**Tracked underwater dredging robot**

**Who needs it and why**
- Drainage contractors clear silt from flooded culverts and large sewers. Today they pump the water out or send divers in. They want a machine that an operator drives from the surface.

**Volume and cost**
- 60 machines a year.
- Build cost about €30,000 each, without the surface pack.

**Size and handling**
- Passes an opening 2.1 m long, 0.7 m wide and 0.6 m high, slurry hose off.
- At most 250 kg, for a truck's loading crane.

**Work**
- Clears a strip at least 400 mm wide.
- Cutting edge reaches 25 mm below the tracks, and rises at least 240 mm above the ground for travel.
- Carries 20 kg of silt in its head.
- Delivers 30 m³/h of thin slurry against 15 m of head, with stones up to 20 mm.
- Drives at 10 m/min or more. Climbs ramps of 15° and stays put when stopped there.

**Environment**
- Fresh water, silt and grit, 10 m deep, IP68.

**Must connect to**
- Surface pack: 50 L/min of oil at 16 MPa, jetting water, and 48 V DC with 200 W for the robot.
- Umbilical: 60 m, 70 mm across, holding pressure, return and drain hoses, two water hoses, one cable and a 6 mm recovery rope. It can drag sideways with 300 N.
- The site's DN80 slurry hose, by cam-lever coupling.

**Safety and recovery**
- A raised head stays up if a hose fails, and can be locked for work beneath it.
- A dead machine comes out on the rope with a 3 kN pull. The hoses must not take that pull.

**Design reasoning**

### What the culvert asks

The opening allows 700 mm of width, so I make tracks and scoop equally wide, 480 mm, and the robot drives in its own cut. Four cases size it:
- 0.1 MPa of water on a dry box
- a full scoop held ahead of the tracks
- a stalled auger
- a jammed track

Oil is already in the umbilical, so it drives every powered axis.

| Choice | Taken | Alternative, and why it loses |
|---|---|---|
| Pump | On the head, 109 mm of rigid duct behind the scoop | On the deck: about 300 mm of 80 mm suction hose, flexing at every lift |
| Auger drive | T gearbox in the middle | Chain case at one side: it ploughs through uncut silt beside the scoop |
| Lift | Two cylinders | One in the middle: the pump is there |
| Track drive | 160 cm³ motors, direct | Fast motors with reducers: two more sealed units to buy |
| Valve box | Dry | Oil-filled: needs a compensator, and draining before service |
| Frame | Welded plate | Castings: large patterns for 60 a year |

The cost aim settles the last choice. It settled the track drive too, but the ramp calls for brakes, which reducers can have built in, so those two must be compared again.

### Bringing silt to one hole

Four pitched paddles of opposite hand sweep silt to the middle, where the pump draws. Two water jets loosen what is packed. The auger is 188 mm across and clears the scoop's floor by 22 mm and its back by 21 mm, so a 20 mm stone doesn't wedge there.

Each paddle reaches 26.3 mm to either side of its own middle. The outer ones stand 186 mm from the robot's middle, which leaves 234 − 186 − 26.3 = 21.7 mm to the cheeks; at 188 mm it would be slightly under 20. The inner ones stand at 124 mm. They pass the centre of the strainer's 8 mm corner radius 28.9 mm to the side and 6.9 mm short of it, which leaves √(28.9² + 6.9²) − 8 = 21.7 mm; at 120 mm it would be about 18.

A strainer with 35 holes of 20.5 mm guards the 80 mm port. Its open area is 35 × 330 = 11,550 mm², over twice the port's 5,030. Past it, the volute leaves 21 mm or more round the impeller.

Auger motor and pump both lean back 45°. That lifts the auger motor out of the scoop and keeps both drives short of the hull.

### What each axis needs and gets

| Axis | Need | Available |
|---|---|---|
| Sprocket | 40 N m each: 207 kg on 15° (0.53 kN) plus 0.4 kN assumed drag, at 86 mm radius | 210 N m |
| Lift | 326 N m at most: about 87 kg of head and silt, taken as far forward as the auger, 382 mm from the pivot | 833 N m |
| Auger | Not known for packed silt | About 120 N m with its relief valve at 9 MPa, or 1.3 kN at a paddle's tip |
| Impeller | 15 N m: 1.23 kW of water power at 40% efficiency and 2,000 rpm | 21 N m |

**Lift.** Each cylinder pulls on 490 mm² at 10 MPa, 4.9 kN. The lever is shortest with the head down, 85 mm. At 16 MPa each pushes with 12.9 kN, which bends the 16 mm pins to about 205 MPa. Stainless 304 yields there, so these pins must become hardened 420.

**Auger.** A relief valve at 10.5 MPa should stop the motor at 140 N m, under the gearbox's 150 and the coupling's 160. Without losses it would be 167, so the valve must be set to 9 MPa: 143 N m at most, and about 120 with the same losses.

**Tracks.** A jam at 330 N m pulls 3.8 kN. In reverse both runs load the idler, 7.7 kN, and its 20 mm axle reaches about 94 MPa.

**Pump.** The rim of the 170 mm impeller runs at 17.8 m/s. Half of u²/g is 16 m of head.

### Keeping 10 m of water out of the valves

The deck is 3 mm sheet, and the frame rails divide the hull's floor. The widest strip is 178 mm: 0.5 × 0.1 × 178²/3² = 176 MPa. A 6 mm deck would add about 9 kg.

The 5 mm lid spans a 326 × 476 mm opening and reaches about 200 MPa. It sags 3.5 mm toward valves 6 mm below. Deck, walls and lid are therefore S355.

Wheel and auger bearings sit behind lip seals rated for 5 bar, the pump's behind a double mechanical seal in oil.

### How the pieces are made

| Pieces | Material | Process, and what it asks |
|---|---|---|
| Rails, towers, scoop, brackets | S235 | Laser and brake; tabs and slots place towers and lift arms |
| Deck, hull, lid, track beams | S355 | Laser; beams folded |
| Sprockets, paddles, pump wear plate | 450 HB wear steel | Laser; sprockets and paddles are preheated for welding |
| Volute, impeller | 42CrMo4 | Sand cast with 1.5° draft, machined, hardened |
| Idlers, bearing housing | Cast iron | Sand cast, turned |
| Rollers | C45 | Turned |
| Pins, axles, pump shaft | Stainless 304 | Turned |
| Seal spacers, stub shafts | Stainless 420 | Turned, hardened, ground |
| Valve block | 6061-T6 | Milled and cross-drilled |

Bores and seats that must line up are finished after welding. Motors, gearbox, cylinders, couplings, valves, bearings, tracks, lamps and cameras are bought.

### Hoses that cross moving joints

One block with five valves feeds tracks, lift, auger and pump. Each valve stands far from its sockets, so that its hoses have room to bend. Hoses to the head run in free loops past the pivot.

At the tail a pinned arm guides the umbilical and stops at 40° each way. The rope goes past it to its own eye on the chassis, and the umbilical beside it is left slack.

### Putting it together and getting back in

1. Weld chassis and head, finish their bores, leak test and paint.
2. Fit wheels, track motors, sprockets and tracks.
3. Screw the hoses into the empty hull, then fit block, valves and electronics.
4. Build the head with auger and pump, and pin it on.
5. Fit cylinders, tail, lamps and cameras, and close the lid.

The deck has no skirts. With the idler run back, a track lifts off sideways.

### Check against the brief

- **Opening:** met. 1.84 m with the head raised, 0.62 m over the left jet hose and the swung tail, 0.52 m high.
- **Mass:** rated at 207 kg, the sum of the pieces. That is under 250 and leaves 43 kg for the track brakes and valves still to be added; to be weighed.
- **Strip:** met, 468 mm inside the cheeks.
- **Cutting edge:** met, 28 mm below and 272 mm above. The pump behind it then hangs lower, about 85 mm above the ground.
- **20 kg of silt:** lifting met. Against tipping, 143 kg of submerged weight 140 mm behind the idlers gives 196 N m, and the silt takes about 90. Both are estimates for level ground, to be tested. Nose down on 15° less is left, which has to be worked out from the centre of gravity's height.
- **Slurry:** to be tested; the estimated 16 m leaves little over the 15 asked. If it falls short, the pump must run faster, up to 2,500 rpm, and the auger slower.
- **Stones:** met by the gaps, to be tested. Floor, back, cheeks, strainer and volute leave 21 mm or more. The strainer's holes are 20.5 mm, as a full-size stone may stick in exactly 20, and what passes them must still pass the volute's 21.
- **Speed:** met, 22 rpm × 0.54 m = 11.9 m/min.
- **Ramp:** drive torque met, grip in silt to be tested. Staying put is missed: the motors have no brakes and creep, so the rope must hold the robot. Both need spring-applied brakes for well over 23 N m each (0.53 kN × 86 mm / 2). The motors end 12 mm apart, so the brakes' room has to be worked out, and the 3 kN recovery tested on locked tracks.
- **Depth and IP68:** plate stresses are within yield; tightness to be tested.
- **Oil:** met by estimate. Working speeds take 44 L/min before leakage and about 48 with it, so leakage has to be measured against the 50. All valves fully open would pass 55, so the operator can't have everything at once.
- **Electricity:** met. Coils 80 W, lamps 35 W, cameras and video 9 W: 124 of the 200 W, with 76 left for losses.
- **Slurry coupling:** met, a DN80 cam-lever adaptor with its coupler.
- **Umbilical and jetting water:** connections met. The saddle's 66 mm flats grip the 70 mm umbilical, and two hoses feed the jets. The water's pressure is to be asked of the buyer.
- **Raised head:** staying up is missed. Burst valves shut at 4 L/min and should hold it when a hose breaks, but with a smaller leak it sinks. Counterbalance valves on the cylinders' rod ports, each with a pilot line, must replace them and the block's counterbalance valve in that line, and be tested with a leaking and a broken hose. Their room on the swinging cylinders has to be worked out. At 25° a 12 mm pin locks each arm, and either holds the head if the other fails: 326 N m at 42 mm is 7.8 kN, about 390 MPa in a hardened pin that yields near 600. The lock is met only with the oil off. At this lift the cylinders' lever is 127 mm, and pushing down at 16 MPa they give 2 × 12.9 kN × 127 mm = 3.3 kN m. That is 39 kN on each of the two pins, or about 1,950 MPa, far past yield. So a three-way ball valve comes with the robot, for the surface end of the pressure hose. It cuts the hose off, vents it to the return, and is padlocked so before anyone works under the head.
- **Side drag:** met by arm and stops: 300 N at 365 mm bends the arm to about 30 MPa and puts 3.4 kN, or 22 MPa, on a stop. The 3 mm rear wall behind them has to be worked out, then tested. At full swing the two main hoses there bend close to their limit of 70 mm, so their bows have to be measured.
- **Recovery:** rope 19 kN, shackle 8 kN working load; the welded eye is to be proof-pulled. The umbilical has 0.4 m of slack beside the rope, which keeps the pull off the hoses.
- **Cost:** not costed. Folded plate and few castings serve it; the track brakes and added valves will raise it. All of it has to be priced against the €30,000 before release.

### Creeping tracks and a head that can drop

The model that follows doesn't yet have the track brakes asked for under ramp, nor the cylinders' counterbalance valves asked for under raised head. Both hold up its release, as do its cylinder pins, still of 304, and its auger relief valve, still set to 10.5 MPa.

design.py (build123d, millimetres) builds the pieces and their assembly, and ends with product, the parts list, where each made piece names the folder of its shop programs. Its other words: bodies: what moves as one, the first standing still; joins: how the copies of a body hold; joints: a tree, each at 0 in the pose drawn; stops: copies that meet at the end of a range; loops: pins that close a linkage; couples: gears, screws, belts and cables; rolls: how it runs on the floor; cables: drawn only; order: each copy with the way it comes from, and how far; show: about six seconds of the product at work; along: threaded on before the wire is fixed; digs: goes into the ground; yearly: how many are made in a year; spec: the ratings, loads, sizes and flows of such a product; drives: what moves each axis; tools: tool points with their payload. Part 1 of 5:

FILE: design.py
"""Tracked underwater dredging robot. x across, y from the lip to the tail, z up; its left side is +x."""
import math
from functools import cache

from build123d import *


SIDES = (1, -1)  # left, right
SHEET, LINER, PLATE, THICK, HEAVY = 3, 4, 6, 8, 10  # stock thicknesses
PITCH = {3: 0.5, 4: 0.7, 5: 0.8, 6: 1, 8: 1.25, 10: 1.5, 16: 2}
TAP_DRILL = {3: 2.5, 4: 3.3, 5: 4.2, 6: 5, 8: 6.8, 10: 8.5, 16: 14}
CLEAR = {3: 3.2, 4: 4.5, 5: 5.5, 6: 6.6, 8: 9, 10: 11}
FINE = 1.5  # pitch of oil ports, glands and shaft nuts
SLIP, LOOSE = 0.15, 0.3  # each side of a part that is put through a cut hole and welded: round, or box section and bent
PLAY = 0.05  # off a pin that turns or slips in a reamed hole
KEYS = {20: (6, 3.5, 2.8), 25: (8, 4, 3.3)}  # DIN 6885 by shaft: width, depth in the shaft, depth in the hub

# Running gear
TRACK_X, TRACK_W, LINK, LINKS, TEETH = 175, 130, 60, 32, 9
AXLE_Z, SPROCKET_Y = 110, 1270
WHEELBASE = (LINKS - TEETH) * LINK / 2
IDLER_Y = SPROCKET_Y - WHEELBASE
CORD_R = TEETH * LINK / (2 * math.pi)
RUN_R, WING_R, CARCASS_R, HORN_R, CORE_W = 74, 84, 98, 62, 17
SPROCKET_T, CORE_R, TOOTH_R, HUB_D, HUB_L = 12, 78, 93, 56, 37
WHEEL_W, WHEEL_HUB_D, RIM_W, WHEEL_SEAT_Z = 54, 56, 44, 5
HORN_W, HORN_PLAY = 8, 1.5  # the guide horns stand beside the rims, and 6 below the rollers' hubs
ROLLER_D, ROLLER_YS = 92, (IDLER_Y + 255, SPROCKET_Y - 220)
ROLLER_RELIEF = (58, 16)  # root diameter and width of the groove between its two treads, over the sprocket's channel
ROLLER_Z = AXLE_Z - RUN_R + ROLLER_D / 2
AXLE_D, AXLE_THREAD = 20, 22
BEARING_6204, BEARING_1206, BEARING_6005, BEARING_7205 = (20, 47, 14), (30, 62, 16), (25, 47, 12), (25, 52, 15)
SEAL_W, AXLE_O_RING = 7, (20, 2)
BEAM_IN, BEAM_Z, BEAM_Y, BEAM_WEB_Y = 68, (62, 148), (IDLER_Y - 40, ROLLER_YS[1] + 40), IDLER_Y + 112
BEAM_T = LINER
BEAM_NOSE_Z, BEAM_RELIEF_R = BEAM_Z[1] - 10, 12  # the top edge of the legs beside the idler, and the round relief where they leave the web
BEAM_OUT = BEAM_IN + 2 * BEAM_T
IDLER_AXLE_L = BEAM_OUT + 1
TAKE_UP = (-32, 8)  # forward is positive
YOKE_IN, YOKE_H, YOKE_NOSE, YOKE_Y, YOKE_BLOCK_T = 55, 36, 23, 116, 20
THRUST_Y, ADJUSTER_HEX, ADJUSTER_HEX_L, ADJUSTER_L = IDLER_Y + 196, 24, 12, 70
ADJUSTER_TAIL_D, ADJUSTER_TAIL_L, ADJUSTER_RELIEF = 12, 13, (13, 4)
WINDOW, WINDOW_Y, WINDOW_Z = (66, 52), IDLER_Y + 159, 109  # takes a 24 mm spanner over the whole take-up
WINDOW_SCREWS, WINDOW_LAP = [(-28, -36), (28, -36)], 8
WELD_NUT = (11, 5, 8)  # DIN 929 M6: spanner, height, hole in the sheet
TRACK_MOTOR_D, TRACK_MOTOR_L, TRACK_FLANGE, TRACK_FLANGE_T = 96, 88, 112, 14
TRACK_BOLTS = [(a * 44, b * 44) for a in SIDES for b in SIDES]
TRACK_PORT_X, TRACK_PORT_ZS = 44, (-25, -60)
TAPER_Z, TAPER_D, TAPER = 62, 35, 0.1  # 1 : 10 shaft end of the wheel motor
TAPER_KEY_R = 13
SPROCKET_WASHER = (21, 50, 6)  # DIN 6340: it spans the mouth of the hub's taper, which is wider than the nut

# Chassis
DECK_Z, DECK_W, DECK_Y = 250, 490, (560, 1385)
NOTCH_W, NOTCH_Y = 156, 760
RAIL_X, RAIL_T, RAIL_END_Y, RAIL_BOTTOM = 94, 5, 1365, 48
BELLY_Y = (1205, 1345)
CROSS_TUBE, CROSS_YS = (40, 60, 2.5), (IDLER_Y + 87, 940)
RAIL_WINDOWS, RAIL_WINDOW_Z, RAIL_WINDOW_H = [(705, 835), (980, 1178)], 153, 130  # from and to
LID_W, LID_L, LID_Y, LID_Z, LID_T, LID_CLIP = 404, 554, 1110, 425, 5, 10
LID_PITCH = (92.5, 104)
LID_BOLTS = [((i - 2) * LID_PITCH[0], (j - 2.5) * LID_PITCH[1]) for i in range(5) for j in range(6) if i in (0, 4) or j in (0, 5)]
GASKET_T, GASKET_SET = 3, 2.5  # free, and squeezed by the lid
FLANGE_Z = LID_Z - LID_T - GASKET_SET - THICK
HULL_W, HULL_L, HATCH = 344, 494, (326, 476)
HULL_H = FLANGE_Z - DECK_Z
HULL_FRONT, HULL_REAR = LID_Y - HULL_L / 2, LID_Y + HULL_L / 2
PIPE_D, PIPE_WALL, PIPE_X, PIPE_Z, PIPE_Y = 24, 4, 246, 366, (865, 1400)
EYE_Y, EYE_X, EYE_Z, EYE_D, PIPE_BRACKET_Y = 1042, 240, 410, 28, 1330

# Head lift
PIVOT, PIVOT_NOSE, LIFT = (510, 250), 28, (-5, 27)  # above the tracks' noses, so that the pump rises with the scoop
FORK_X, FORK_GAP, EYE_W = 205, 30, 25
PIVOT_SHIM, PIVOT_SHIMS = (25.1, 35, 1), 2  # DIN 988, so many each side of a boss; they change sides to suit the weldments
FORK_XS = [s * (FORK_X + k * (FORK_GAP + THICK) / 2) for s in SIDES for k in SIDES]
FORK_OUT = FORK_X + FORK_GAP / 2 + THICK
RAM_BASE, RAM_END = (620, 357), (190, 305)
RAM_CLOSED, RAM_STROKE, RAM_BORE, RAM_ROD, RAM_TUBE, RAM_BARREL = 380, 63, 32, 20, 42, 280
RAM_PORT_XS, RAM_PORT_Z = (75, 212), 31
RAM_L = math.dist(RAM_BASE, RAM_END)
PIVOT_D, PIN_D, BUSH_D, BOSS_D = 25, 16, 32, 50
KEEPER_GRIP, KEEPER_SIZE, KEEPER_SCREW_X = 3, (46, 20), 13
TOWER_TOP, TOWER_CAP_Y, TOWER_TAIL_Y = 382, 668, EYE_Y - THICK / 2
TOWER_TAIL_H, HULL_EAR = 48, (FORK_OUT + 8, 66)  # the hull's front wall reaches this far out and up over the towers' tails
TAB_L, TOWER_TAB_YS, ARM_TAB_Z = 40, (600, 980), 118  # tabs in slots place towers and lift arms for welding
SHACKLE, SHACKLE_D, SHACKLE_R = (586, 394), 14, 18
LOCK_D, LOCK_R, LOCK_ANGLE, LOCK_LIFT, LOCK_PARK = 12, 42, 50, 25, (790, 272)  # for work under the head, a pin locks each arm to its tower at this lift; both are parked aft
HOSE_CLAMP, HOSE_CLAMP_AT = (46, 30, 26, 24), (112, 742)  # width, length, height, and pitch of the two lift hoses that it holds beside the notch

# Head
HEAD_W, LIP_Z, BACK_Y, TOP_Z, TOP_Y, CHAMFER_L = 480, 15, 265, 274, 166, 56
SHROUD_W = HEAD_W - 2 * PLATE
LIP_LAND, LIP_BEVEL = 1, 30
ROOT_LOW, ROOT_HIGH = LIP_Z + 9, 212  # lift arms and pump gussets stand on the back wall from fold to fold
AUGER = (146, 135)
DRIVE_TILT = 45
BRACKET_W, BRACKET_TOP, BRACKET_LOW, BRACKET_END_LOW = 144, 72, 46, 26
GEARBOX, GEARBOX_COVER_X, GEARBOX_SEAT, GEARBOX_PILOT, MOTOR_SEAT = 110, 66, 120, 50, 225
GEARBOX_BOLTS = [(a * 23.5, b * 23.5) for a in SIDES for b in SIDES]
SAE_A_PILOT, SAE_A_BOLTS = 82.55, [(-53.2, 0), (53.2, 0)]  # SAE J744 two-bolt A flange
AUGER_SHAFT_D, AUGER_MOTOR_L, AUGER_PORT_XS = 25, 163, (-22, 22)
FACING, GEARBOX_FACE_D = 2, 88  # what is milled off a seat after welding, and the seat's diameter under the gearbox
# Jaw couplings of sizes 28 and 24: outside, a hub's diameter and length, its length under the jaw ring, gap between the hubs, the spider's width and hole
AUGER_JAW, PUMP_JAW, JAWS = (65, 48, 35, 28, 20, 15, 30), (55, 40, 30, 24, 18, 14, 27), 4
AUGER_JAW_Z, SET_SCREW_Z = GEARBOX_SEAT + PLATE + 1, 14
AUGER_D, AUGER_HUB_D, AUGER_HUB_X, AUGER_HUB_L, AUGER_KEYED_L = 188, 50, 68, 154, 48  # a 20 mm stone passes between paddle and shroud
PADDLE_SPAN, PADDLE_TILT, PADDLES = 84, 23, [(124, 5), (186, 185)]  # x, and angle above straight ahead; a 20 mm stone passes strainer and cheek
STUB_D, STUB_X, STUB_PIN_X, STUB_PIN_D = 35, 180, 197, 8
CAP_FLANGE, CAP_BODY, CAP_SPIGOT, CAP_OUT, CAP_IN, CAP_FLOOR, CAP_BEARING_Z = 100, 74, 72, 26, 16, 4, 0.5
CAP_HOLE, CAP_FLOAT, AUGER_FLOAT = 7.5, 0.8, 1  # the cheeks are bored in line after welding, the caps are set to the auger, and its hubs slide on their keys
CAP_BOLTS = [(a * 31, b * 31) for a in SIDES for b in SIDES]
BAR_AT, BAR_L, CLAMP_X, CLAMP_BOLT, CLAMP_H = (88, 243), 440, 103, 16.5, 36  # jet bar: above and along the drive axis
NOZZLE_XS, NOZZLE_DIP = (-158, 68), 30

# Slurry pump
PUMP_AT = (373, 122)
DUCT_D, DUCT_WALL, DUCT_RISE, INLET_D = 88.9, 3.2, 20, 80
PUMP_SEAT = (PUMP_AT[0] - THICK * math.sin(math.radians(DRIVE_TILT)), PUMP_AT[1] - THICK * math.cos(math.radians(DRIVE_TILT)))
DUCT_L = (PUMP_SEAT[0] - BACK_Y) / math.cos(math.radians(DUCT_RISE))
PORT_Z = PUMP_SEAT[1] - DUCT_L * math.sin(math.radians(DUCT_RISE))
STRAINER_W, STRAINER_Z, STRAINER_LEAN, STRAINER_FOOT = 154, 139, 35, 30  # its face leans off the back wall from this height; its foot stands above
STRAINER_HOLE, STRAINER_PITCH, STRAINER_ROWS = 20.5, 24.5, (5, 4, 5, 4, 5, 4)  # with those of its ends, the holes have twice the port's area
STRAINER_BOLT_X, STRAINER_BOLT_UP, GUSSET_X = 52, 19, 92
MOUNT_WINDOW = (62, 100, 96)  # inner and outer radius, and angle; the wear plate closes the two
WEAR_T, VOLUTE_H, VOLUTE_WALL, VOLUTE_TOP, LUG_T, DRAFT = 4, 58, 6, 80, 11.5, 1.5
VOLUTE_Z = WEAR_T  # metal on metal, so that the impeller's gap doesn't depend on the bolts
CORD_D, CORD_GROOVE, CORD_LAND = 2.5, (3.3, 1.9), 4  # the O-ring cord in the volute's foot; its groove; from its middle to the foot's edge
PUMP_GASKET_T, PUMP_GASKET_SET = 2, 1.6  # free, and squeezed by the outlet flange
ROOM_R, PASSAGE_W, PASSAGE_ANGLE = 106, 54, 155  # a 20 mm stone passes the impeller all round; the outlet passage leaves on the tangent at this angle
OUTLET_X, OUTLET_Z, OUTLET_D, OUTLET_Y, OUTLET_PAD = -113, 32, 50, -110, (116, 16)
OUTLET_BOLTS = [(a * 47, b * 19) for a in SIDES for b in SIDES]
VOLUTE_BOLTS = [(71, 102), (-71, 102), (-131, 12), (-160, -60), (-40, -118), (62, -108), (124, -10)]
HOUSING_FLANGE, HOUSING_PILOT, HOUSING_L, HOUSING_BOLT_R, HOUSING_FLANGE_T = 118, 70, 208, 51, 10
HOUSING_Z = VOLUTE_Z + VOLUTE_TOP
PILOT_L, SEAT_D, SEAT_L, CHAMBER_D, CHAMBER_L, OIL_PLUG_Z = 6, 45, 8, 56, 44, 26
SEAT_PLATE = (39, HOUSING_PILOT - 0.6, 2)  # bore, outside, thickness: under the housing's spigot it keeps the lower seat down against the slurry
RECESS = PILOT_L + SEAT_PLATE[2] + 0.2
O_RING, ADAPTOR_O_RING = (76, 2.5), (63, 2)
IMPELLER_CAP, IMPELLER_SHIM = (32, 5), (20.1, 28, 1)  # DIN 988 shims behind the hub set the gap, and take up wear
IMPELLER_D, VANE_H, IMPELLER_BACK, IMPELLER_HUB, IMPELLER_GAP, VANES = 170, 42, 6, (44, 22, 55), 1, 4
ADAPTOR_Z = HOUSING_Z + HOUSING_L
PUMP_JAW_Z = ADAPTOR_Z + 6
PUMP_SHAFT_D, PUMP_END_D, PUMP_SHAFT_Z = 25, 20, (WEAR_T + IMPELLER_GAP + IMPELLER_HUB[1] + 1, PUMP_JAW_Z + PUMP_JAW[2] - 0.5)
PUMP_SHOULDER_Z = WEAR_T + IMPELLER_GAP + IMPELLER_HUB[2] + IMPELLER_SHIM[2]
LOWER_BEARING_Z = HOUSING_Z + 64
THRUST_PAIR_Z = HOUSING_Z + HOUSING_L - 34
PUMP_KEY_ZS = (44, PUMP_JAW_Z + PUMP_JAW[2] / 2)
ADAPTOR_D, ADAPTOR_L, ADAPTOR_CONE, ADAPTOR_BOLT_R, ADAPTOR_SINK, GEAR_PILOT = 104, 92, 30, 41, 22, 60
ADAPTOR_FLOOR = 22  # the motor's pilot bore runs down to here, and holds the coupling
PUMP_MOTOR_Z = ADAPTOR_Z + ADAPTOR_L
GEAR_MOTOR, GEAR_MOTOR_BOLTS, GEAR_PORT_Z = (80, 88, 96), [(30, 30), (-30, -30)], 48
ELBOW_D, ELBOW_R, ELBOW_WALL, NIPPLE_L = 76.1, 65, 2.9, 42
G3, G3_PITCH = 87.884, 2.309  # ISO 228
ELBOW_Y = OUTLET_Y - PUMP_GASKET_SET - THICK

# Tail
TAIL_Y, TAIL_Z, TAIL_SWING, TAIL_POSE, TAIL_L = 1412, 382, 40, 29, 310
TAIL_TUBE, TAIL_GAP, TAIL_BACK, TAIL_STOP_X = (50, EYE_W, 2), EYE_W + 1, 22, 40
TAIL_STOP_Y = (TAIL_STOP_X * math.cos(math.radians(TAIL_SWING)) - TAIL_TUBE[0] / 2) / math.sin(math.radians(TAIL_SWING))
UMBILICAL_D, SADDLE_FLATS, SADDLE_L = 70, 66, 110
ROPE_D, ROPE_SHACKLE = 6, (10, 20, 40)  # stainless 7 x 19 wire rope, 19 kN; its shackle's rod, inside width and inside length
TIE_D = 5
SADDLE_BOLTS = [(a * 35, b * 60) for a in SIDES for b in SIDES]
UMBILICAL_Z = TAIL_Z + TAIL_TUBE[1] / 2 + SHEET + SADDLE_FLATS / 2

# Hydraulics. Hoses are SAE 100R17, 210 bar, DN6, DN10 and DN12; they bend to radii of 50, 65 and 90, and the two DN12 at the tail, of the extra-flexible kind, to 70
SMALL, MEDIUM, LARGE = 14, 18, 22
HOSE = {SMALL: (13, 17), MEDIUM: (17, 22), LARGE: (20, 27)}  # by port thread: outside of the hose, spanner size
STUD_L, END_L, SOCKET_OUT, SOCKET_IN = 12, 40, 9, 17
ELBOW_END = {MEDIUM: (28, 44), LARGE: (34, 52)}  # a 90 degree hose end: its tail's height over the port, and its reach
ELBOW_END_RISE, TAIL_ELBOW_LEAN = 30, 25  # how far those on the valve block are turned up, and those at the tail inward from upright
FRONT_SOCKETS = [(d, s * x, z) for d, x, z in ((MEDIUM, 142, 308), (SMALL, 148, 270)) for s in SIDES] + [(SMALL, 0, 306), (SMALL, 0, 270), (SMALL, -156, 344)]  # pump, auger, lift, drain
REAR_SOCKETS = [(LARGE, s * 125, 296) for s in SIDES] + [(SMALL, 148, 342), (LARGE, -62, 296)]  # return, pressure, drain, vent valve
FLOOR_SOCKETS = [(s * x, y) for s in SIDES for x, y in ((64, 1262), (28, 1296))]
FLOOR_BANJO_TURNS = (35, 80)  # outward from straight ahead
MANIFOLD, MANIFOLD_Y = (72, 290, 66), 1074
FUNCTIONS = ["left", "right", "lift", "auger", "pump"]  # each far from its sockets, so that its hoses have room to bend
STATIONS, STATION_PORTS = [-84 + 50 * k for k in range(len(FUNCTIONS))], [SMALL, SMALL, SMALL, SMALL, MEDIUM]
# Valves on ISO 4401-02 and -03 mounting faces; P, A, T and B run clockwise, seen onto the block. Sandwich and body: length, width, height; coil: diameter, reach
SIZE_02 = {"screws": [(x, s * y) for x, y in ((12, 12), (-12, 11.25)) for s in SIDES], "ports": {"P": (0, -9), "A": (-7.7, 0), "T": (0, 9), "B": (7.7, 0)}, "way": 4.5,
           "sandwich": (76, 38, 30), "sandwiches": 2, "body": (50, 38, 38), "grip": 32, "coil": (35, 84)}
SIZE_03 = {"screws": [(x, s * y) for x, y in ((19, 16.25), (-21.5, 15.5)) for s in SIDES], "ports": {"P": (0, -10.4), "A": (-8.8, 0), "T": (0, 10.4), "B": (8.7, 0)}, "way": 7,
           "sandwich": (84, 46, 40), "sandwiches": 1, "body": (66, 46, 50), "grip": 42, "coil": (43, 100)}
STATION_SIZES = [SIZE_02] * 4 + [SIZE_03]
WORK_DEPTH, P_GALLERY, T_GALLERY, WAY_D = 17, (0, 52), (15, 36), 7  # galleries: x and depth
SUPPLY_X, SUPPLY_Y, SUPPLY_TURN = 18, -125, 10  # pressure and return ports in the top face, and how far their banjos are turned aft
MANIFOLD_BOLTS = [(s * 28.5, y) for s in SIDES for y in (STATIONS[0] + 25, STATIONS[-1] - 25)]
MANIFOLD_SINK, FLOOR_BOSS = 11, (20, 22)

# Electrics
SHELF, SHELF_REACH = (44, 100), 75
FRONT_SHELF, REAR_SHELF, TRAY_SHELF = (110, 334), (150, 382), (92, 372)  # x, and height of the shelf's top
FRONT_LAMP, REAR_LAMP, LAMP_L = (60, 64, 44), (84, 92, 54), 66  # diameter, width over the trunnions, height of the axis
FRONT_GLANDS = [(12, 76, 378), (12, -76, 378), (12, 152, 390)]
REAR_GLANDS = [(12, 120, 394), (12, -120, 394), (20, -140, 344)]  # the last is the umbilical's connector
CONNECTOR, PLUG, VENT_VALVE = (27, 8, 22, 22), (30, 38, 18, 66), (27, 8, 24, 22)  # spanner or sleeve and its length, then body and whole length
TRAY, TRAY_T, TRAY_Y = (296, 104), LINER, 1290
TRAY_SCREWS = [(s * TRAY_SHELF[0], HULL_REAR - SHEET - SHELF_REACH - TRAY_Y) for s in SIDES]
BOARD, BOARD_T, STANDOFF = (150, 84), 1.6, 10
BOARD_HOLES = [(a * 70, b * 37) for a in SIDES for b in SIDES]
OUTPUTS = ["rear lamp", "right lamp", *[f"{name} {line}" for name in FUNCTIONS for line in "AB"], "left lamp"]
OUTPUT_PITCH, OUTPUT_Y = 10, -29
COIL_OHMS, COIL_AMPS = 19.5, 0.8  # cold, and at full flow
BOARD_PLUGS = {**{name: ((k - 6) * OUTPUT_PITCH, OUTPUT_Y) for k, name in enumerate(OUTPUTS)}, "supply": (-54, 28), "bus": (22, 32), "video": (56, 8), "leak": (56, 22)}
CONVERTER, VIDEO = ((-124, 0), (44, 72, 24)), ((121, 18), (40, 36, 20))  # place on the tray, and size
MODULE_EAR, MODULE_EAR_T = 6, 3
FLOAT_SWITCH = (26, 30)


ON_FLOOR = (Align.CENTER, Align.CENTER, Align.MIN)
HANGING = (Align.CENTER, Align.CENTER, Align.MAX)


def polar(r, angle):
    return r * math.cos(math.radians(angle)), r * math.sin(math.radians(angle))


def ring_of(r, count, start=0):
    return [polar(r, start + 360 * k / count) for k in range(count)]


def about(origin, *points):
    """Points of the side view, measured from a piece's own origin."""
    return [(y - origin[0], z - origin[1]) for y, z in points]


def aim(at, way, x_way=None):
    """A place whose z points along way."""
    return Plane(origin=at, z_dir=way, x_dir=x_way).location


def upright(x, y=0, z=0):
    """A plate that stands along the robot: its x runs aft, its y up."""
    return aim((x, y, z), (1, 0, 0), (0, 1, 0))


def across(x, y, z, s=1):
    """A plate that stands across the robot: its x runs toward side s, its y up."""
    return aim((x, y, z), (0, -s, 0), (s, 0, 0))


def outward(s, x, y, z):
    """On side s, with z pointing away from the middle and x ahead."""
    return aim((s * x, y, z), (s, 0, 0), (0, -1, 0))


def half_section(*points):
    """Radius and height of a turned outline."""
    with BuildSketch(Plane.XZ) as outline:
        with BuildLine():
            Polyline(*points, close=True)
        make_face()
    return outline.sketch


def sleeve_section(outside, bore, length, lead=0.5):
    r, b = outside / 2, bore / 2
    return half_section((b + lead, 0), (r - lead, 0), (r, lead), (r, length - lead), (r - lead, length), (b + lead, length), (b, length - lead), (b, lead))


def fold_section(middle, t, radius):
    """The edge of a bent sheet in the YZ plane, from the corners of its middle line."""
    runs = [(Vector(b) - Vector(a)).normalized() for a, b in zip(middle, middle[1:])]
    lefts = [Vector(-v.Y, v.X) for v in runs]
    mitres = [lefts[0], *[(a + b) / (1 + a.dot(b)) for a, b in zip(lefts, lefts[1:])], lefts[-1]]
    faces = {s: [Vector(p) + m * (s * t / 2) for p, m in zip(middle, mitres)] for s in SIDES}
    with BuildSketch(Plane.YZ) as edge:
        with BuildLine():
            Polyline(*faces[1], *faces[-1][::-1], close=True)
        make_face()
        for k, (a, b) in enumerate(zip(runs, runs[1:]), 1):
            for s in SIDES:
                fillet(edge.vertices().sort_by_distance(faces[s][k])[0], radius + t * (s * a.cross(b).Z < 0))
    return edge.sketch


def drilled_hole(d, depth):
    """The cutter of a blind hole with the drill's point, mouth at z = 0."""
    with BuildPart() as cutter:
        revolve(half_section((0, 0), (d / 2, 0), (d / 2, -depth), (0, -depth - 0.3 * d)), Axis.Z)
    return cutter.part


def tapped_hole(d, depth, pitch=None):
    """The cutter of a blind thread, drilled three pitches deeper."""
    with BuildPart() as cutter:
        add(drilled_hole(d - pitch if pitch else TAP_DRILL[d], depth + 3 * (pitch or PITCH[d])))
        Cylinder(d / 2, depth, align=HANGING)
    return cutter.part


def hub_keyway(bore, length):
    """The cutter of a broached keyway toward +x, from z = 0."""
    width, _, depth = KEYS[bore]
    with BuildPart() as cutter:
        Box(bore / 2 + depth, width, length, align=(Align.MIN, Align.CENTER, Align.MIN))
    return cutter.part


def shaft_keyway(floor, z, width, length):
    """The cutter of a milled keyway toward +x, its floor that far from the axis."""
    with BuildPart() as cutter:
        with BuildSketch(Plane.YZ.offset(floor)):
            with Locations((0, z)):
                SlotOverall(length, width, rotation=90)
        extrude(amount=2 * width)
    return cutter.part


def key_place(floor, z):
    return aim((floor, 0, z), (1, 0, 0), (0, 0, 1))


def keeper_screws(pin_d):
    """The keeper lies under its pin, or over the pivot's, and bites KEEPER_GRIP into it."""
    reach = pin_d / 2 - KEEPER_GRIP + KEEPER_SIZE[1] / 2
    return [(s * KEEPER_SCREW_X, reach if pin_d == PIVOT_D else -reach) for s in SIDES]


def keeper_holes(pin, pin_d):
    return [(pin[0] + a, pin[1] + b) for a, b in keeper_screws(pin_d)]


# ---- Chassis: one MAG weldment

DECK_PLACE = aim((0, DECK_Y[0], DECK_Z), (0, 0, 1), (0, 1, 0))


def socket_hole(thread):
    return thread + 8 + 2 * SLIP


def make_deck():  # flat, so that the tracks lift over their wheels and come off sideways
    with BuildPart() as deck:
        with BuildSketch() as outline:
            Rectangle(DECK_Y[1] - DECK_Y[0], DECK_W, align=(Align.MIN, Align.CENTER))
            fillet(outline.vertices(), 10)
            RectangleRounded(2 * (NOTCH_Y - DECK_Y[0]), NOTCH_W, 20, mode=Mode.SUBTRACT)  # the pump swings down into this notch
            with Locations(*[(y - DECK_Y[0], -x) for x, y in FLOOR_SOCKETS]):
                Circle(socket_hole(SMALL) / 2, mode=Mode.SUBTRACT)
            with Locations(*[(MANIFOLD_Y + y - DECK_Y[0], x) for x, y in MANIFOLD_BOLTS]):
                Circle(CLEAR[8] / 2, mode=Mode.SUBTRACT)
            with Locations(*[(HOSE_CLAMP_AT[1] - DECK_Y[0], s * HOSE_CLAMP_AT[0]) for s in SIDES]):
                Circle(WELD_NUT[2] / 2, mode=Mode.SUBTRACT)
            with Locations(*[(y - DECK_Y[0], x) for x in FORK_XS for y in TOWER_TAB_YS]):
                Rectangle(TAB_L + 2 * SLIP, THICK + 2 * SLIP, mode=Mode.SUBTRACT)
        extrude(amount=-SHEET)
    return deck.part


def make_frame_rail():
    axis, top = (SPROCKET_Y, AXLE_Z), DECK_Z - SHEET
    with BuildPart() as rail:
        with BuildSketch() as outline:
            Polygon(*about(axis, (DECK_Y[0], top), (DECK_Y[0], 200), (CROSS_YS[0] - 35, 66), (1160, 66), (1190, RAIL_BOTTOM), (RAIL_END_Y, RAIL_BOTTOM), (RAIL_END_Y, top)), align=None)
            fillet([v for v in outline.vertices() if v.Y < 100], 15)
            Circle(TRACK_MOTOR_D / 2 + 0.2, mode=Mode.SUBTRACT)
            with Locations(*TRACK_BOLTS):
                Circle(CLEAR[10] / 2, mode=Mode.SUBTRACT)
            with Locations(*about(axis, *[(y, AXLE_Z - LOOSE) for y in CROSS_YS])):  # the rail rests on the tubes
                Rectangle(CROSS_TUBE[0] + 2 * LOOSE, CROSS_TUBE[1] + 2 * LOOSE, mode=Mode.SUBTRACT)
            for start, end in RAIL_WINDOWS:  # silt washes through these
                with Locations(*about(axis, ((start + end) / 2, RAIL_WINDOW_Z))):
                    RectangleRounded(end - start, RAIL_WINDOW_H, 30, mode=Mode.SUBTRACT)
            with Locations(*about(axis, (CROSS_YS[0] - 32, 194))):
                SlotOverall(90, 48, mode=Mode.SUBTRACT)
        extrude(amount=RAIL_T / 2, both=True)
    return rail.part


CROSS_L, CROSS_DRAIN_D = 2 * TRACK_X - BEAM_OUT, 6


def make_cross_tube():
    w, h, wall = CROSS_TUBE
    with BuildPart() as tube:
        with BuildSketch(Plane.YZ):
            RectangleRounded(w, h, 2 * wall)
            RectangleRounded(w - 2 * wall, h - 2 * wall, wall, mode=Mode.SUBTRACT)
        extrude(amount=CROSS_L / 2, both=True)
        Cylinder(CROSS_DRAIN_D / 2, h, align=HANGING, mode=Mode.SUBTRACT)  # vent and drain
    return tube.part


def make_belly_plate():  # ties the rails against the tracks' pull, and shields the motors
    with BuildPart() as plate:
        Box(2 * (RAIL_X - RAIL_T), BELLY_Y[1] - BELLY_Y[0], LINER, align=ON_FLOOR)
    return plate.part


BEAM_HALF, BEAM_TOP = (BEAM_IN + BEAM_T) / 2, BEAM_Z[1] - AXLE_Z
BEAM_FOLD = [(-BEAM_HALF, BEAM_Z[0] - AXLE_Z), (-BEAM_HALF, BEAM_TOP - BEAM_T / 2), (BEAM_HALF, BEAM_TOP - BEAM_T / 2), (BEAM_HALF, BEAM_Z[0] - AXLE_Z)]
COVER_HOLES = [(WINDOW_Y - IDLER_Y + a, WINDOW_Z - AXLE_Z + b) for a, b in WINDOW_SCREWS]


def make_track_beam():  # about the idler's axis, x aft
    axis = (IDLER_Y, AXLE_Z)
    with BuildPart() as beam:
        extrude(fold_section(BEAM_FOLD, BEAM_T, BEAM_T), BEAM_Y[1] - BEAM_Y[0], both=True)
        with BuildSketch(Plane.XZ) as side:  # the web stops short of the idler
            Polygon(*about(axis, (BEAM_Y[0], BEAM_Z[0]), (BEAM_Y[1], BEAM_Z[0]), (BEAM_Y[1], 170), (BEAM_WEB_Y, 170), (BEAM_WEB_Y, BEAM_NOSE_Z), (BEAM_Y[0], BEAM_NOSE_Z)), align=None)
            fillet(side.vertices().group_by(Axis.X)[0], 20)
            with Locations(*about(axis, (BEAM_WEB_Y - BEAM_RELIEF_R, BEAM_NOSE_Z))):
                Circle(BEAM_RELIEF_R, mode=Mode.SUBTRACT)
            with Locations((-sum(TAKE_UP) / 2, 0)):
                SlotOverall(TAKE_UP[1] - TAKE_UP[0] + AXLE_D + 0.2, AXLE_D + 0.4, mode=Mode.SUBTRACT)
            with Locations(*about(axis, (WINDOW_Y, WINDOW_Z))):
                RectangleRounded(*WINDOW, 10, mode=Mode.SUBTRACT)
            with Locations(*COVER_HOLES):
                Circle(WELD_NUT[2] / 2, mode=Mode.SUBTRACT)
            with Locations(*about(axis, *[(y, ROLLER_Z) for y in ROLLER_YS])):
                Circle(CLEAR[10] / 2, mode=Mode.SUBTRACT)
        extrude(amount=BEAM_OUT, both=True, mode=Mode.INTERSECT)
    return beam.part


def make_thrust_plate():
    with BuildPart() as plate:
        with BuildSketch() as outline:
            Rectangle(BEAM_IN, 2 * (BEAM_TOP - BEAM_T))
            chamfer(outline.vertices(), 5)
            Circle(ADJUSTER_TAIL_D / 2 + 0.25, mode=Mode.SUBTRACT)
        extrude(amount=THICK / 2, both=True)
    return plate.part


def make_window_cover():
    with BuildPart() as cover:
        with BuildSketch():
            with Locations((0, -7)):
                RectangleRounded(WINDOW[0] + 2 * WINDOW_LAP, 76, 6)
            with Locations(*WINDOW_SCREWS):
                Circle(CLEAR[6] / 2, mode=Mode.SUBTRACT)
        extrude(amount=SHEET / 2, both=True)
    return cover.part


def make_hull_side():
    with BuildPart() as wall:
        Box(HULL_L - 2 * SHEET, HULL_H, SHEET, align=(Align.CENTER, Align.MIN, Align.CENTER))
    return wall.part


def hull_end(sockets, glands, ears=False):
    with BuildPart() as wall:
        with BuildSketch():
            Rectangle(HULL_W, HULL_H, align=(Align.CENTER, Align.MIN))
            if ears:  # slotted over the towers' tails, whose load they bring to the hull
                with BuildSketch() as outline:
                    Rectangle(2 * HULL_EAR[0], HULL_EAR[1], align=(Align.CENTER, Align.MIN))
                    fillet(outline.vertices().group_by(Axis.Y)[-1], 12)
                with Locations(*[(x, 0) for x in FORK_XS]):
                    Rectangle(THICK + 2 * LOOSE, 2 * (TOWER_TAIL_H + SLIP), mode=Mode.SUBTRACT)
            for thread, x, z in sockets:
                with Locations((x, z - DECK_Z)):
                    Circle(socket_hole(thread) / 2, mode=Mode.SUBTRACT)
            for thread, x, z in glands:
                with Locations((x, z - DECK_Z)):
                    Circle(thread / 2 + 0.2, mode=Mode.SUBTRACT)
        extrude(amount=SHEET / 2, both=True)
    return wall.part


def make_hull_front():
    return hull_end(FRONT_SOCKETS, FRONT_GLANDS, ears=True)


def make_hull_rear():
    return hull_end(REAR_SOCKETS, REAR_GLANDS)


def lid_outline(hole, hatch):
    with BuildSketch() as outline:
        Rectangle(LID_W, LID_L)
        chamfer(outline.vertices(), LID_CLIP)
        if hatch:
            RectangleRounded(*HATCH, 12, mode=Mode.SUBTRACT)
        with Locations(*LID_BOLTS):
            Circle(hole / 2, mode=Mode.SUBTRACT)
    return outline.sketch


def make_lid_flange():  # its threads lie outside the dry room
    with BuildPart() as flange:
        extrude(lid_outline(8, True), THICK)
    return flange.part


def make_lid_gasket():
    with BuildPart() as gasket:
        extrude(lid_outline(CLEAR[8], True), GASKET_T)
    return gasket.part


def make_lid():
    with BuildPart() as lid:
        extrude(lid_outline(CLEAR[8], False), LID_T)
    return lid.part


def make_socket(thread):  # weld-in coupling, tapped through
    r, bore = thread / 2 + 4, thread / 2
    with BuildPart() as socket:
        revolve(half_section((bore, -SOCKET_IN), (r - 1, -SOCKET_IN), (r, 1 - SOCKET_IN), (r, 0), (r + 2, 0), (r + 2, SOCKET_OUT - 0.5), (r + 1.5, SOCKET_OUT), (bore, SOCKET_OUT)), Axis.Z)
    return socket.part


def make_small_socket():
    return make_socket(SMALL)


def make_medium_socket():
    return make_socket(MEDIUM)


def make_large_socket():
    return make_socket(LARGE)


FLOOR_THREAD = 14


def make_floor_boss():  # blind, so that the floor stays tight
    with BuildPart() as boss:
        Cylinder(FLOOR_BOSS[0] / 2, FLOOR_BOSS[1], align=HANGING)
        chamfer(boss.edges().group_by(Axis.Z)[0], 1)
        add(tapped_hole(6, FLOOR_THREAD), mode=Mode.SUBTRACT)
    return boss.part


TOWER_PIN = about(PIVOT, RAM_BASE)[0]
TOWER_KEEPER_HOLES = keeper_holes((0, 0), PIVOT_D) + keeper_holes(TOWER_PIN, PIN_D)


def tower_plate(shackle):
    """It carries the head's pivot and the cylinder's foot."""
    front, low, tail = PIVOT[0] - PIVOT_NOSE, PIVOT[1] - PIVOT_NOSE, DECK_Z + TOWER_TAIL_H
    with BuildPart() as tower:
        with BuildSketch() as outline:
            Polygon(*about(PIVOT, (front, low), (PIVOT[0] + 8, low), (DECK_Y[0], DECK_Z - 6), (DECK_Y[0], DECK_Z), (TOWER_TAIL_Y, DECK_Z), (TOWER_TAIL_Y, DECK_Z + 20), (HULL_FRONT + 10, tail), (708, tail),
                           (695, TOWER_TOP), (604, TOWER_TOP), (558, 320), (front, PIVOT[1] + 30)), align=None)
            fillet(outline.vertices().sort_by_distance((-PIVOT_NOSE, -PIVOT_NOSE))[0], PIVOT_NOSE)
            for corner in about(PIVOT, (front, PIVOT[1] + 30), (PIVOT[0] + 8, low), (708, tail), (558, 320)):
                fillet(outline.vertices().sort_by_distance(corner)[0], 16)
            with Locations(*about(PIVOT, *[(y, DECK_Z) for y in TOWER_TAB_YS])):
                Rectangle(TAB_L, SHEET, align=(Align.CENTER, Align.MAX))
            if shackle:
                with Locations(*about(PIVOT, SHACKLE)):
                    Circle(SHACKLE_R)
                    Rectangle(2 * SHACKLE_R, 3 * SHACKLE_R, align=(Align.CENTER, Align.MAX))
                    Circle(SHACKLE_D / 2, mode=Mode.SUBTRACT)
            with BuildSketch(mode=Mode.SUBTRACT) as window:
                Polygon(*about(PIVOT, (566, 274), (680, 274), (670, 318), (600, 318)), align=None)
                fillet(window.vertices(), 10)
            Circle(PIVOT_D / 2, mode=Mode.SUBTRACT)
            with Locations(TOWER_PIN):
                Circle(PIN_D / 2, mode=Mode.SUBTRACT)
            with Locations(*TOWER_KEEPER_HOLES):
                Circle(3, mode=Mode.SUBTRACT)
            with Locations(polar(LOCK_R, LOCK_ANGLE - LOCK_LIFT), *about(PIVOT, LOCK_PARK)):
                Circle(LOCK_D / 2 + LOOSE, mode=Mode.SUBTRACT)
        extrude(amount=THICK / 2, both=True)
    return tower.part


def make_tower_plate():
    return tower_plate(shackle=False)


def make_outer_tower_plate():  # with an ear for the sling's shackle, ahead of the camera
    return tower_plate(shackle=True)


def make_tower_cap():
    with BuildPart() as cap:
        with BuildSketch():
            RectangleRounded(FORK_GAP + 2 * THICK + 10, 62, 5)
            Circle(4, mode=Mode.SUBTRACT)
        extrude(amount=-THICK)
    return cap.part


def pipe_stay(top, *inner):
    """A stay on the deck against the hull's side, about the water pipe; inner: its corners toward the hull."""
    with BuildSketch() as outline:
        Polygon(*about((PIPE_X, PIPE_Z), (242, DECK_Z), (PIPE_X + 22, PIPE_Z - 20), (PIPE_X + 22, top), (EYE_X - EYE_D, top), *inner), align=None)
        fillet(outline.vertices().group_by(Axis.Y)[-1], 24)
        Circle(PIPE_D / 2 + SLIP, mode=Mode.SUBTRACT)
    return outline.sketch


def make_lifting_eye():  # a four-leg sling takes both eyes and the towers' ears
    axis, wall = (PIPE_X, PIPE_Z), HULL_W / 2
    with BuildPart() as eye:
        with BuildSketch():
            add(pipe_stay(EYE_Z + EYE_D, (EYE_X - EYE_D, FLANGE_Z), (wall, FLANGE_Z), (wall, DECK_Z)))
            with Locations(*about(axis, (EYE_X, EYE_Z))):
                Circle(EYE_D / 2, mode=Mode.SUBTRACT)
            with Locations(*about(axis, (wall + 33, 315))):
                SlotOverall(90, 32, rotation=90, mode=Mode.SUBTRACT)
        extrude(amount=THICK / 2, both=True)
    return eye.part


def make_pipe_bracket():
    wall = HULL_W / 2
    with BuildPart() as bracket:
        extrude(pipe_stay(PIPE_Z + 20, (EYE_X - EYE_D, 345), (wall, 330), (wall, 300), (wall + 30, 300), (wall + 36, DECK_Z)), PLATE / 2, both=True)
    return bracket.part


PIPE_THREAD = 14


def threaded_pipe(length):
    with BuildPart() as pipe:
        with BuildSketch():
            Circle(PIPE_D / 2)
            Circle(PIPE_D / 2 - PIPE_WALL, mode=Mode.SUBTRACT)
        extrude(amount=length / 2, both=True)
        with Locations(*[aim((0, 0, s * length / 2), (0, 0, s)) for s in SIDES]):
            add(tapped_hole(MEDIUM, PIPE_THREAD, FINE), mode=Mode.SUBTRACT)
    return pipe.part


def make_water_pipe():
    return threaded_pipe(PIPE_Y[1] - PIPE_Y[0])


def make_shelf():  # welded by its edge to a wall; carries a lamp, a camera or the tray
    with BuildPart() as shelf:
        with BuildSketch() as outline:
            with Locations((0, SHELF_REACH)):
                Rectangle(*SHELF, align=(Align.CENTER, Align.MAX))
            fillet(outline.vertices().group_by(Axis.Y)[0], 12)
            Circle(4, mode=Mode.SUBTRACT)
        extrude(amount=-THICK)
    return shelf.part


def make_tail_lug():
    half = TAIL_STOP_X + PLATE + 6
    with BuildPart() as lug:
        with BuildSketch() as outline:
            Polygon((-half, HULL_REAR - TAIL_Y), (half, HULL_REAR - TAIL_Y), (half, 14), (20, 32), (-20, 32), (-half, 14), align=None)
            fillet([v for v in outline.vertices() if v.Y > 0], 10)
            Circle(PIN_D / 2, mode=Mode.SUBTRACT)
            with Locations(*keeper_screws(PIN_D)):
                Circle(3, mode=Mode.SUBTRACT)
        extrude(amount=THICK / 2, both=True)
    return lug.part


def make_tail_stop():  # ties the two lugs; the arm swings against its end
    with BuildPart() as stop:
        Box(TAIL_Y + TAIL_STOP_Y - HULL_REAR, TAIL_GAP, PLATE, align=(Align.MIN, Align.CENTER, Align.CENTER))
    return stop.part


TAIL_LOW = TAIL_Z - TAIL_GAP / 2 - THICK
ROPE_EYE = (1408, 290)


def make_recovery_eye():
    with BuildPart() as eye:
        with BuildSketch() as outline:
            Polygon(*about(ROPE_EYE, (HULL_REAR, DECK_Z), (1440, DECK_Z), (1440, 315), (1396, 335), (1396, TAIL_LOW), (HULL_REAR, TAIL_LOW)), align=None)
            fillet(outline.vertices().group_by(Axis.X)[-1], 20)
            Circle(EYE_D / 2, mode=Mode.SUBTRACT)
        extrude(amount=THICK / 2, both=True)
    return eye.part


TAIL_ARM_END, TAIL_EYE_D = TAIL_L + SADDLE_L / 2 - 10, PIN_D + 0.25


def make_tail_arm():
    w, h, wall = TAIL_TUBE
    with BuildPart() as arm:
        with BuildSketch(Plane.YZ.offset(-TAIL_BACK)):
            RectangleRounded(w, h, 2 * wall)
            RectangleRounded(w - 2 * wall, h - 2 * wall, wall, mode=Mode.SUBTRACT)
        extrude(amount=TAIL_BACK + TAIL_ARM_END)
        Hole(TAIL_EYE_D / 2)
    return arm.part


SADDLE_TOP = (SADDLE_FLATS + SHEET) / 2
SADDLE_FLAT = SADDLE_TOP * math.tan(math.radians(30))
SADDLE_FOOT = SADDLE_FLAT + (SADDLE_TOP - SHEET / 2) * math.tan(math.radians(30))
SADDLE_FOLD = [(-72, SHEET / 2), (-SADDLE_FOOT, SHEET / 2), (-SADDLE_FLAT, SADDLE_TOP), (SADDLE_FLAT, SADDLE_TOP), (SADDLE_FOOT, SHEET / 2), (72, SHEET / 2)]


def make_hose_saddle():  # two close as a hexagon, and squeeze the umbilical
    with BuildPart() as saddle:
        extrude(fold_section(SADDLE_FOLD, SHEET, SHEET), SADDLE_L / 2, both=True)
        with Locations(*SADDLE_BOLTS):
            Hole(CLEAR[8] / 2)
    return saddle.part


def stirrup_fold(lamp):
    _, gap, high = lamp
    return [(s * (gap + SHEET) / 2, z) for s, z in ((-1, high + 14), (-1, SHEET / 2), (1, SHEET / 2), (1, high + 14))]


def stirrup(lamp):
    _, gap, high = lamp
    with BuildPart() as bracket:
        extrude(fold_section(stirrup_fold(lamp), SHEET, SHEET), 20, both=True)
        with BuildSketch(Plane.XZ) as side:
            Rectangle(32, high + 14, align=(Align.CENTER, Align.MIN))
            fillet(side.vertices().group_by(Axis.Y)[-1], 12)
            with Locations((0, high)):
                Circle(CLEAR[6] / 2, mode=Mode.SUBTRACT)
        extrude(amount=gap, both=True, mode=Mode.INTERSECT)
        Hole(CLEAR[8] / 2)
    return bracket.part


def make_front_stirrup():
    return stirrup(FRONT_LAMP)


def make_rear_stirrup():
    return stirrup(REAR_LAMP)


# ---- Running gear


def make_sprocket():
    with BuildPart() as sprocket:
        with BuildSketch() as outline:
            Circle(CORE_R)
            with PolarLocations(0, TEETH):
                Polygon((CORE_R - 6, -20), (TOOTH_R, -11), (TOOTH_R, 11), (CORE_R - 6, 20), align=None)
            fillet(outline.vertices(), 4)
            Circle(HUB_D / 2 + SLIP, mode=Mode.SUBTRACT)
            with PolarLocations(52, 6):  # silt falls through
                Circle(12, mode=Mode.SUBTRACT)
        extrude(amount=SPROCKET_T / 2, both=True)
    return sprocket.part


HUB_SHOULDER = TRACK_X - SPROCKET_T / 2 - RAIL_X - TAPER_Z
HUB_KEYWAY = TAPER_KEY_R + 7.3


def make_sprocket_hub():
    r = HUB_D / 2
    with BuildPart() as hub:
        revolve(half_section((TAPER_D / 2, 0), (r + 2, 0), (r + 3, 1), (r + 3, HUB_SHOULDER), (r, HUB_SHOULDER), (r, HUB_L - 1), (r - 1, HUB_L), ((TAPER_D - TAPER * HUB_L) / 2, HUB_L)), Axis.Z)
        Box(HUB_KEYWAY, 8, HUB_L, align=(Align.MIN, Align.CENTER, Align.MIN), mode=Mode.SUBTRACT)
    return hub.part


def wheel_bore():
    """Seats for a bearing and a seal on each side of a middle land."""
    r, end = BEARING_6204[1] / 2, WHEEL_W / 2
    half = [(r - 3, WHEEL_SEAT_Z), (r, WHEEL_SEAT_Z), (r, end - 0.5), (r + 0.5, end), (0, end)]
    return half_section(*half, *[(a, -z) for a, z in half[::-1]])


def make_roller():
    hub, r, end, rim = WHEEL_HUB_D / 2, ROLLER_D / 2, WHEEL_W / 2, RIM_W / 2
    root, flank = (size / 2 for size in ROLLER_RELIEF)
    half = [(root, flank), (r, flank), (r, rim - 1), (r - 1, rim), (hub, rim), (hub, end - 1), (hub - 1, end), (0, end)]
    with BuildPart() as roller:
        revolve(half_section(*half, *[(a, -z) for a, z in half[::-1]]), Axis.Z)
        revolve(wheel_bore(), Axis.Z, mode=Mode.SUBTRACT)
    return roller.part


def idler_section(stock=0):
    """The disc as cast: hub, web and rim with their draft; stock lies on the tread and the hub's ends."""
    hub, end, rim, web, slope = WHEEL_HUB_D / 2 + 1, WHEEL_W / 2 + stock, RIM_W / 2, 3, math.tan(math.radians(3))
    tread = [(RUN_R + stock + rim * slope, 0), (RUN_R + stock, rim)] if stock else [(RUN_R, rim)]
    half = [*tread, (RUN_R - 6, rim), (RUN_R - 7, web + 3), (RUN_R - 10, web), (hub + 4.5, web), (hub + 1.5, web + 3), (hub + 1.5 - (end - web - 3) * slope, end), (0, end)]
    return half_section(*half, *[(a, -z) for a, z in half[::-1] if z])


def make_idler():
    with BuildPart() as idler:
        revolve(idler_section(), Axis.Z)
        revolve(wheel_bore(), Axis.Z, mode=Mode.SUBTRACT)
    return idler.part


def make_axle(length):
    with BuildPart() as axle:
        Cylinder((AXLE_D - 0.02) / 2, length)
        chamfer(axle.edges().filter_by(GeomType.CIRCLE), 1)
        with Locations(*[aim((0, 0, s * length / 2), (0, 0, s)) for s in SIDES]):
            add(tapped_hole(10, AXLE_THREAD), mode=Mode.SUBTRACT)
    return axle.part


def make_roller_axle():
    return make_axle(BEAM_IN)


def make_idler_axle():
    return make_axle(IDLER_AXLE_L)


SLEEVE_Z, SPACER_D, END_PLAY = WHEEL_SEAT_Z + BEARING_6204[2], 28, 0.1
AXLE_GROOVE = (23.2, 2.7)  # diameter and depth of the seat of the O-ring on the axle


def make_spacer(length):
    with BuildPart() as spacer:
        revolve(sleeve_section(SPACER_D, AXLE_D + 0.1, length), Axis.Z)
    return spacer.part


def sealed_spacer(length):
    """It keeps the inner ring and carries the seal's lip; an O-ring in its end closes the way along the axle."""
    with BuildPart() as spacer:
        add(make_spacer(length))
        with Locations((0, 0, length)):
            Cylinder(AXLE_GROOVE[0] / 2, AXLE_GROOVE[1], align=HANGING, mode=Mode.SUBTRACT)
    return spacer.part


def make_middle_spacer():  # between a wheel's two inner rings
    return make_spacer(2 * WHEEL_SEAT_Z)


def make_roller_spacer():
    return sealed_spacer(BEAM_IN / 2 - SLEEVE_Z - END_PLAY)


def make_idler_spacer():
    return sealed_spacer(YOKE_IN / 2 - SLEEVE_Z - END_PLAY)


def make_yoke_arm():
    with BuildPart() as arm:
        with BuildSketch() as outline:
            with Locations((-YOKE_NOSE, 0)):
                Rectangle(YOKE_NOSE + YOKE_Y + YOKE_BLOCK_T, YOKE_H, align=(Align.MIN, Align.CENTER))
            fillet(outline.vertices().group_by(Axis.X)[0], 14)
            Circle(AXLE_D / 2 + 0.15, mode=Mode.SUBTRACT)
        extrude(amount=PLATE / 2, both=True)
    return arm.part


def make_yoke_block():
    with BuildPart() as block:
        Box(YOKE_IN, YOKE_H, YOKE_BLOCK_T)
        Hole(8)
    return block.part


ADJUSTER_GROOVE = (11.5, 1.1, -THICK - 0.3)  # DIN 471 12 x 1: diameter, width, upper flank


def make_adjuster():  # M16 ahead of its hexagon, a journal and a circlip behind
    tail, (groove, wide, flank), head = ADJUSTER_TAIL_D / 2, ADJUSTER_GROOVE, ADJUSTER_HEX_L
    tip, (neck, relief) = head + ADJUSTER_L, ADJUSTER_RELIEF
    with BuildPart() as screw:
        revolve(half_section((0, -ADJUSTER_TAIL_L), (tail - 0.5, -ADJUSTER_TAIL_L), (tail, 0.5 - ADJUSTER_TAIL_L), (tail, flank - wide), (groove / 2, flank - wide), (groove / 2, flank), (tail, flank), (tail, 0),
                             (8, 0), (8, head), (neck / 2, head), (neck / 2, head + relief), (8, head + relief), (8, tip - 1.5), (6.5, tip), (0, tip)), Axis.Z)
        with BuildSketch():
            RegularPolygon(ADJUSTER_HEX / 2, 6, major_radius=False)
        extrude(amount=head)
    return screw.part


# ---- Pins


def pin_groove(d):
    """Root diameter, width and lower flank of the keeper's groove; z = 0 is the fork's outer face."""
    return d - 2 * KEEPER_GRIP - 0.4, LINER + 0.4, -0.2


PIN_LOW, PIN_HIGH = -FORK_GAP - 2 * THICK - 3, 10
GREASE_DEPTH, GREASE_THREAD, GREASE_WAY_D = PIN_HIGH + THICK + FORK_GAP / 2, 8, 3

def make_pin(d):
    r, (root, wide, flank) = (d - PLAY) / 2, pin_groove(d)
    with BuildPart() as pin:
        revolve(half_section((0, PIN_LOW), (r - 1, PIN_LOW), (r, PIN_LOW + 2), (r, flank), (root / 2, flank), (root / 2, flank + wide), (r, flank + wide), (r, PIN_HIGH - 1), (r - 1, PIN_HIGH), (0, PIN_HIGH)), Axis.Z)
    return pin.part


def make_eye_pin():
    return make_pin(PIN_D)


def make_pivot_pin():  # greased through its middle
    with BuildPart() as pin:
        add(make_pin(PIVOT_D))
        with Locations((0, 0, PIN_HIGH)):
            add(drilled_hole(TAP_DRILL[6], GREASE_DEPTH + 2), mode=Mode.SUBTRACT)
            Cylinder(3, GREASE_THREAD, align=HANGING, mode=Mode.SUBTRACT)
        with Locations((0, 0, PIN_HIGH - GREASE_DEPTH)):
            Cylinder(GREASE_WAY_D / 2, PIVOT_D, rotation=(0, 90, 0), mode=Mode.SUBTRACT)
    return pin.part


def make_keeper():
    with BuildPart() as keeper:
        with BuildSketch():
            RectangleRounded(*KEEPER_SIZE, 2)
            with GridLocations(2 * KEEPER_SCREW_X, 0, 2, 1):
                Circle(CLEAR[6] / 2, mode=Mode.SUBTRACT)
        extrude(amount=LINER)
    return keeper.part


# ---- Head: one MAG weldment, drawn about the auger's axis

SKEW = LINER / 2 * math.tan(math.radians(22.5))
SHROUD_FOLD = about(AUGER, (0, LIP_Z + LINER / 2), (BACK_Y - LINER / 2, LIP_Z + LINER / 2), (BACK_Y - LINER / 2, TOP_Z - CHAMFER_L - SKEW),
                    (BACK_Y - CHAMFER_L - SKEW, TOP_Z - LINER / 2), (TOP_Y, TOP_Z - LINER / 2))
SHROUD_R = 5
STRAINER_NUTS = [(s * STRAINER_BOLT_X, STRAINER_Z + STRAINER_BOLT_UP) for s in SIDES]


def folded_shroud():
    sill = BACK_Y - LINER - AUGER[0] - BRACKET_LOW * math.sqrt(2)
    with BuildPart() as shroud:
        extrude(fold_section(SHROUD_FOLD, LINER, SHROUD_R), SHROUD_W / 2, both=True)
        with Locations((0, 0, sill)):  # the drive bracket passes here
            Box(BRACKET_W + 2 * LOOSE, 200, 200, align=(Align.CENTER, Align.MIN, Align.MIN), mode=Mode.SUBTRACT)
        with BuildSketch(Plane.XZ):  # suction port, holes for the strainer's nuts, and slots for the arms' tabs
            with Locations((0, PORT_Z - AUGER[1])):
                Circle(INLET_D / 2)
            with Locations(*[(x, z - AUGER[1]) for x, z in STRAINER_NUTS]):
                Circle(WELD_NUT[2] / 2)
            with Locations(*[(s * FORK_X, ARM_TAB_Z - AUGER[1]) for s in SIDES]):
                Rectangle(THICK + 2 * SLIP, TAB_L + 2 * SLIP)
        extrude(amount=-BACK_Y, mode=Mode.SUBTRACT)
    return shroud.part


LIP_EDGE = about(AUGER, (0, LIP_Z + LIP_LAND))[0]


def make_shroud():  # its lip is bevelled on top
    with BuildPart() as shroud:
        add(folded_shroud())
        with Locations(Pos(0, *LIP_EDGE) * Rot(LIP_BEVEL, 0, 0)):
            Box(HEAD_W, 6 * LINER, LINER, align=ON_FLOOR, mode=Mode.SUBTRACT)
    return shroud.part


def make_brow_strip():  # closes the shroud's top edge ahead of the drive bracket
    reach = AUGER[0] + TOP_Z - LINER - AUGER[1] - BRACKET_TOP * math.sqrt(2) - TOP_Y
    with BuildPart() as strip:
        Box(BRACKET_W + LOOSE, round(reach), LINER, align=(Align.CENTER, Align.MIN, Align.MAX))
    return strip.part


def make_cheek():
    with BuildPart() as cheek:
        with BuildSketch() as outline:
            Polygon(*about(AUGER, (0, LIP_Z), (BACK_Y, LIP_Z), (BACK_Y, TOP_Z - CHAMFER_L), (BACK_Y - CHAMFER_L, TOP_Z), (TOP_Y - 4, TOP_Z), (98, 205), (0, LIP_Z + 14)), align=None)
            fillet(outline.vertices().sort_by_distance(about(AUGER, (98, 205))[0])[0], 60)
            fillet([v for v in outline.vertices() if v.X > 50], SHROUD_R + LINER)
            Circle(CAP_SPIGOT / 2 + CAP_FLOAT, mode=Mode.SUBTRACT)
            with Locations(*CAP_BOLTS):
                Circle(3, mode=Mode.SUBTRACT)
        extrude(amount=PLATE / 2, both=True)
    return cheek.part
